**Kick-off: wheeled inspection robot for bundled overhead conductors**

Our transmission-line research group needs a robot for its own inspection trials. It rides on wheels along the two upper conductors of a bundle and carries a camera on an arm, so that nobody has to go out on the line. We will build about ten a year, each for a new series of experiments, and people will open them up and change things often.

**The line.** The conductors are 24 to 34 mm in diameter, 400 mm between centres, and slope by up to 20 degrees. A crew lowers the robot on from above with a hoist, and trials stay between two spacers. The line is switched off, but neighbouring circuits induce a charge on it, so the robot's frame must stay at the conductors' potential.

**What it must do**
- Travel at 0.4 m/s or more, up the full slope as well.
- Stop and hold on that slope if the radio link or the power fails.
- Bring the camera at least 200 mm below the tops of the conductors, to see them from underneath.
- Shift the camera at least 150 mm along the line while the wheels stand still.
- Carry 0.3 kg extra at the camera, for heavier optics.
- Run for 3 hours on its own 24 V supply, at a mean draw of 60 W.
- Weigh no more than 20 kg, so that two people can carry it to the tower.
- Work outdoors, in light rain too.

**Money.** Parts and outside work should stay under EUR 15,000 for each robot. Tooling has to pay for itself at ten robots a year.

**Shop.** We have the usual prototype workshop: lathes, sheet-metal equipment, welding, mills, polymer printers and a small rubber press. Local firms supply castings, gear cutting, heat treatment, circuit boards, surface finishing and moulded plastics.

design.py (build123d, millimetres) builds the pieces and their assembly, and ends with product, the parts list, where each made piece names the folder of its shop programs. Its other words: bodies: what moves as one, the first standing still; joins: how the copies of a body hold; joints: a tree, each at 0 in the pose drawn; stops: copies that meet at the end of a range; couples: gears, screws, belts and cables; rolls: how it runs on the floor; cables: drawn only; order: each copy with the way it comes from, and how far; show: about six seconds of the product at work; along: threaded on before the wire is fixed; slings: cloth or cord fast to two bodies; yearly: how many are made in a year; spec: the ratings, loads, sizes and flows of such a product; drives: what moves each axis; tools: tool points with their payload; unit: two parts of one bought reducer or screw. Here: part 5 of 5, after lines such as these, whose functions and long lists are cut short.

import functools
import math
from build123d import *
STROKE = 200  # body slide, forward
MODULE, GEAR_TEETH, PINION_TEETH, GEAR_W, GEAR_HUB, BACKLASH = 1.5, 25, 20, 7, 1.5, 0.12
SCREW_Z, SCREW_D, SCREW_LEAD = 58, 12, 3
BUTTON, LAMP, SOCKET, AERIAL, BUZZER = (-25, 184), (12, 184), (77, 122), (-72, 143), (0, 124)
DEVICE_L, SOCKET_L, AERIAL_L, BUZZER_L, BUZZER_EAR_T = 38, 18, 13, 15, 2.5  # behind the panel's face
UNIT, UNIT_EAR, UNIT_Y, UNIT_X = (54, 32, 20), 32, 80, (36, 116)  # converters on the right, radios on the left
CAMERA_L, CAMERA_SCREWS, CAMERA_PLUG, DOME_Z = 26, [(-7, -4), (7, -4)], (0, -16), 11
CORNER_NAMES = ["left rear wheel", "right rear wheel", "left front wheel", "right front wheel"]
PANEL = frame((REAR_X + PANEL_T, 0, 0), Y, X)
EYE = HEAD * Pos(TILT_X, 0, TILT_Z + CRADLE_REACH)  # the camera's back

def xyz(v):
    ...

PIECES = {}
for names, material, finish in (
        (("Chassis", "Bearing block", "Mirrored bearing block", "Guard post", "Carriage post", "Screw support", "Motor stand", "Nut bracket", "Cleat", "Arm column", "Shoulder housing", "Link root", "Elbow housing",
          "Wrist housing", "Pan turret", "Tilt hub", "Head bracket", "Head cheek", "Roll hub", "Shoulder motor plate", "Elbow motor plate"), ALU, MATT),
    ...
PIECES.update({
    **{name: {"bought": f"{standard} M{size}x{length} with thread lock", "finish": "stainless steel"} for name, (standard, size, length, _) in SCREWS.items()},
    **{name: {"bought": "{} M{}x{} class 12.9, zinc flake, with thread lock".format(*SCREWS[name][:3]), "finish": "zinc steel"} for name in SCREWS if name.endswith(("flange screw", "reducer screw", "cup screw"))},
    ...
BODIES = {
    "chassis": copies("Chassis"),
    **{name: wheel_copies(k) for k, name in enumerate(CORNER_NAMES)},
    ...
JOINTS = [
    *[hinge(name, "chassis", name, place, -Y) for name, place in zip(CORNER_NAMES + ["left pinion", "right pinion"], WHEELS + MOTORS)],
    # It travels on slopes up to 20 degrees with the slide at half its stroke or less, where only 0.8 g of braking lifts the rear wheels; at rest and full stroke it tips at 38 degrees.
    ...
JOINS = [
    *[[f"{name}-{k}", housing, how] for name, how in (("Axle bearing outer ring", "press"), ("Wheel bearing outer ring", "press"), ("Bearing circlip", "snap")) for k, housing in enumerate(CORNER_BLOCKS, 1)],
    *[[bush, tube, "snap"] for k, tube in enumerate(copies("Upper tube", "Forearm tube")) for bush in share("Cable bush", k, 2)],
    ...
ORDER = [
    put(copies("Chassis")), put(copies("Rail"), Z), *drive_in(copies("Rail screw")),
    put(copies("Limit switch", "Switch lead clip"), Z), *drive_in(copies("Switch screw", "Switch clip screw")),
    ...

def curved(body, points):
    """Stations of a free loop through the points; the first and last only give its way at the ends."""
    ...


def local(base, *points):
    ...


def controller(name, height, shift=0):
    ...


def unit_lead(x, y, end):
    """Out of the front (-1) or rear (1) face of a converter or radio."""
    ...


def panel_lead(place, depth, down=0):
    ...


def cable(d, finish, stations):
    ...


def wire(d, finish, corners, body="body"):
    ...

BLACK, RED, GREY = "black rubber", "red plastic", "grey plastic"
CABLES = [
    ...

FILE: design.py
    wire(3, GREY, unit_lead(UNIT_X[1], -UNIT_Y + 6, -1) + [(76, -66, 156), (-12, -50, 156), (-28, 70, 156)] + controller("radio", 156)[::-1]),
    wire(3, GREY, unit_lead(UNIT_X[0], -UNIT_Y + 6, -1) + [(-8, -50, 132), (-66, -10, 162)] + controller("video", 162)[::-1]),
    wire(3, BLACK, [unit_lead(UNIT_X[0], -UNIT_Y - 6, 1)[0], unit_lead(UNIT_X[1], -UNIT_Y - 6, -1)[0]]),
    wire(3, BLACK, unit_lead(UNIT_X[1], -UNIT_Y, 1) + panel_lead(AERIAL, AERIAL_L)[::-1]),
    # tether of the charging socket's cap
    cable(1, BLACK, curved("body", local(PANEL * Pos(*SOCKET), (-5, 4, 2), (-9, -3, 2), (-11, -12, 3), (-6, -17, 8), (0, -12, 14), (0, -3, 13), (0, 4, 12)))),
]

product = {
    "name": "Four-wheeled overhead line inspection robot",
    "yearly": 10,
    "pieces": PIECES,
    "bodies": BODIES,
    "joins": JOINS,
    "joints": JOINTS,
    "stops": [{"joint": "slide", "at": end, "between": ["Nut bracket-1", f"Rubber buffer-{k}"]} for k, end in ((1, 0), (2, STROKE))],
    "couples": [
        *[{"follows": f"{side} pinion", "drive": f"{side} rear wheel", "ratio": -GEAR_TEETH / PINION_TEETH, "between": [f"Pinion-{k}", f"Axle gear-{k}"]} for k, side in ((1, "left"), (2, "right"))],
        *[{"follows": f"{side} front wheel", "drive": f"{side} rear wheel", "between": [f"Pulley-{k + 2}", f"Pulley-{k}"], "belt": f"Belt-{k}"} for k, side in ((1, "left"), (2, "right"))],
        {"follows": "lead screw", "drive": "slide", "ratio": 360 / SCREW_LEAD, "between": ["Lead screw-1", "Lead nut-1"], "unit": True},
        *[{"follows": f"{joint.lower()} rotor", "drive": joint.lower(), "ratio": -100, "between": [f"{joint} wave generator-1", f"{joint} flexspline-1"], "unit": True} for joint in ("Shoulder", "Elbow")],
    ],
    "drives": [  # ratings from the motors and ratios named under pieces
        *[{"joint": f"{side} rear wheel", "by": [f"Travel motor-{k}", f"Travel motor shaft-{k}"], "rated": 2.6, "peak": 4, "speed": 576, "brake": True} for k, side in ((1, "left"), (2, "right"))],
        {"joint": "slide", "by": ["Slide motor-1", "Slide motor shaft-1"], "rated": 150, "peak": 300, "speed": 20},
        {"joint": "shoulder", "by": ["Shoulder motor-1", "Shoulder motor shaft-1"], "rated": 12, "peak": 20, "speed": 20, "brake": True},
        {"joint": "elbow", "by": ["Elbow motor-1", "Elbow motor shaft-1"], "rated": 5, "peak": 9, "speed": 30, "brake": True},
        *[{"joint": f"head {axis.lower()}", "by": [f"{axis} servo-1", f"{axis} servo horn-1"], "rated": 1, "peak": 1.5, "speed": 60} for axis in ("Pan", "Roll", "Tilt")],
    ],
    "tools": [{"on": "Camera lens-1", "at": xyz((EYE * Pos(0, 0, CAMERA_L - 2)).position), "payload_kg": 0.3}],
    "rolls": {"along": [-1, 0, 0], "wheels": [[name, f"Tyre-{k}"] for k, name in enumerate(CORNER_NAMES, 1)]},
    "slings": [["Side drag chain-1", "chassis", "body"], ["Rear drag chain-1", "chassis", "body"]],
    # Rails. 24 V battery, 10 Ah: 15 A fuse, power button, XT60 plug on the controller board, 13 A at most; the charging socket goes to the battery's protection circuit.
    #   24 V motors, 10 A with all five stalled: from the controller's 16 A relay through an 8 A fuse into each bus cable; 1k across the contact precharges the drives.
    #     The bridges sleep meanwhile, so that the rail reaches 23 V; the relay closes when it is within 2 V of the battery, and only then are they woken.
    #     The relay opens on a stop command, a watchdog fault or a lost link; the 24 mA that are left cannot turn a motor or lift a brake. Each brake has a 0.5 A fuse.
    #   24 V logic, 0.75 A fuse: to every board, which makes its own 5 V (encoders, limit switches) and 3.3 V; it stays on when the relay opens. Lamp: 0.5 A fuse.
    #   12 V, 4 A converter, fused at 4 A: the three servos, cameras, range sensor and video transmitter. 5 V, 3 A converter, fused at 2 A: radio modem and buzzer.
    # Drive board 1, current jumpers on, 3.2 A: left (A) and right (B) travel motor, each with brake and encoder, by the side chain and a 9-pole connector (2 power, 6 small pins used).
    # Drive board 2, jumpers off, 1 A: elbow (A) and shoulder (B) motor, each with brake and two-wire absolute encoder, by the arm's socket and two 4-pole plugs.
    # Drive board 3, jumpers off, 1 A: slide motor (A) with encoder and both limit switches, by the rear chain; B is a spare.
    # Controller board: RS-485 bus to the servos and the range sensor (head), lamp and buzzer (panel), radio modem, video transmitter.
    # Bonding: conductor, brush, chassis, green lead, deck, and by one standoff to the controller's ground; the leads' screens bond the arm. Threads and the tags' seats are masked in anodising.
    # The power button cuts everything but the charging socket.
    "cables": CABLES,
    "order": ORDER,
    "show": [
        {"move": {"roll": 350}, "seconds": 1.2},
        {"move": {"slide": 160, "shoulder": 60, "elbow": 40}, "seconds": 1.2},
        {"move": {"shoulder": 140, "elbow": 140, "head roll": 20}, "seconds": 1.2},
        {"move": {"head pan": 70, "head roll": 100, "head tilt": 45}, "seconds": 0.8},
        {"move": {"head pan": -60, "head roll": 20, "head tilt": -50}, "seconds": 0.8},
        {"move": {"slide": 0, "shoulder": 0, "elbow": 0, "head pan": 0, "head roll": 0, "head tilt": 0}, "seconds": 1.2},
    ],
    "spec": {"grams": 18000, "volts": 24, "watts": 60, "run_hours": 3, "use": "outdoor"},
}
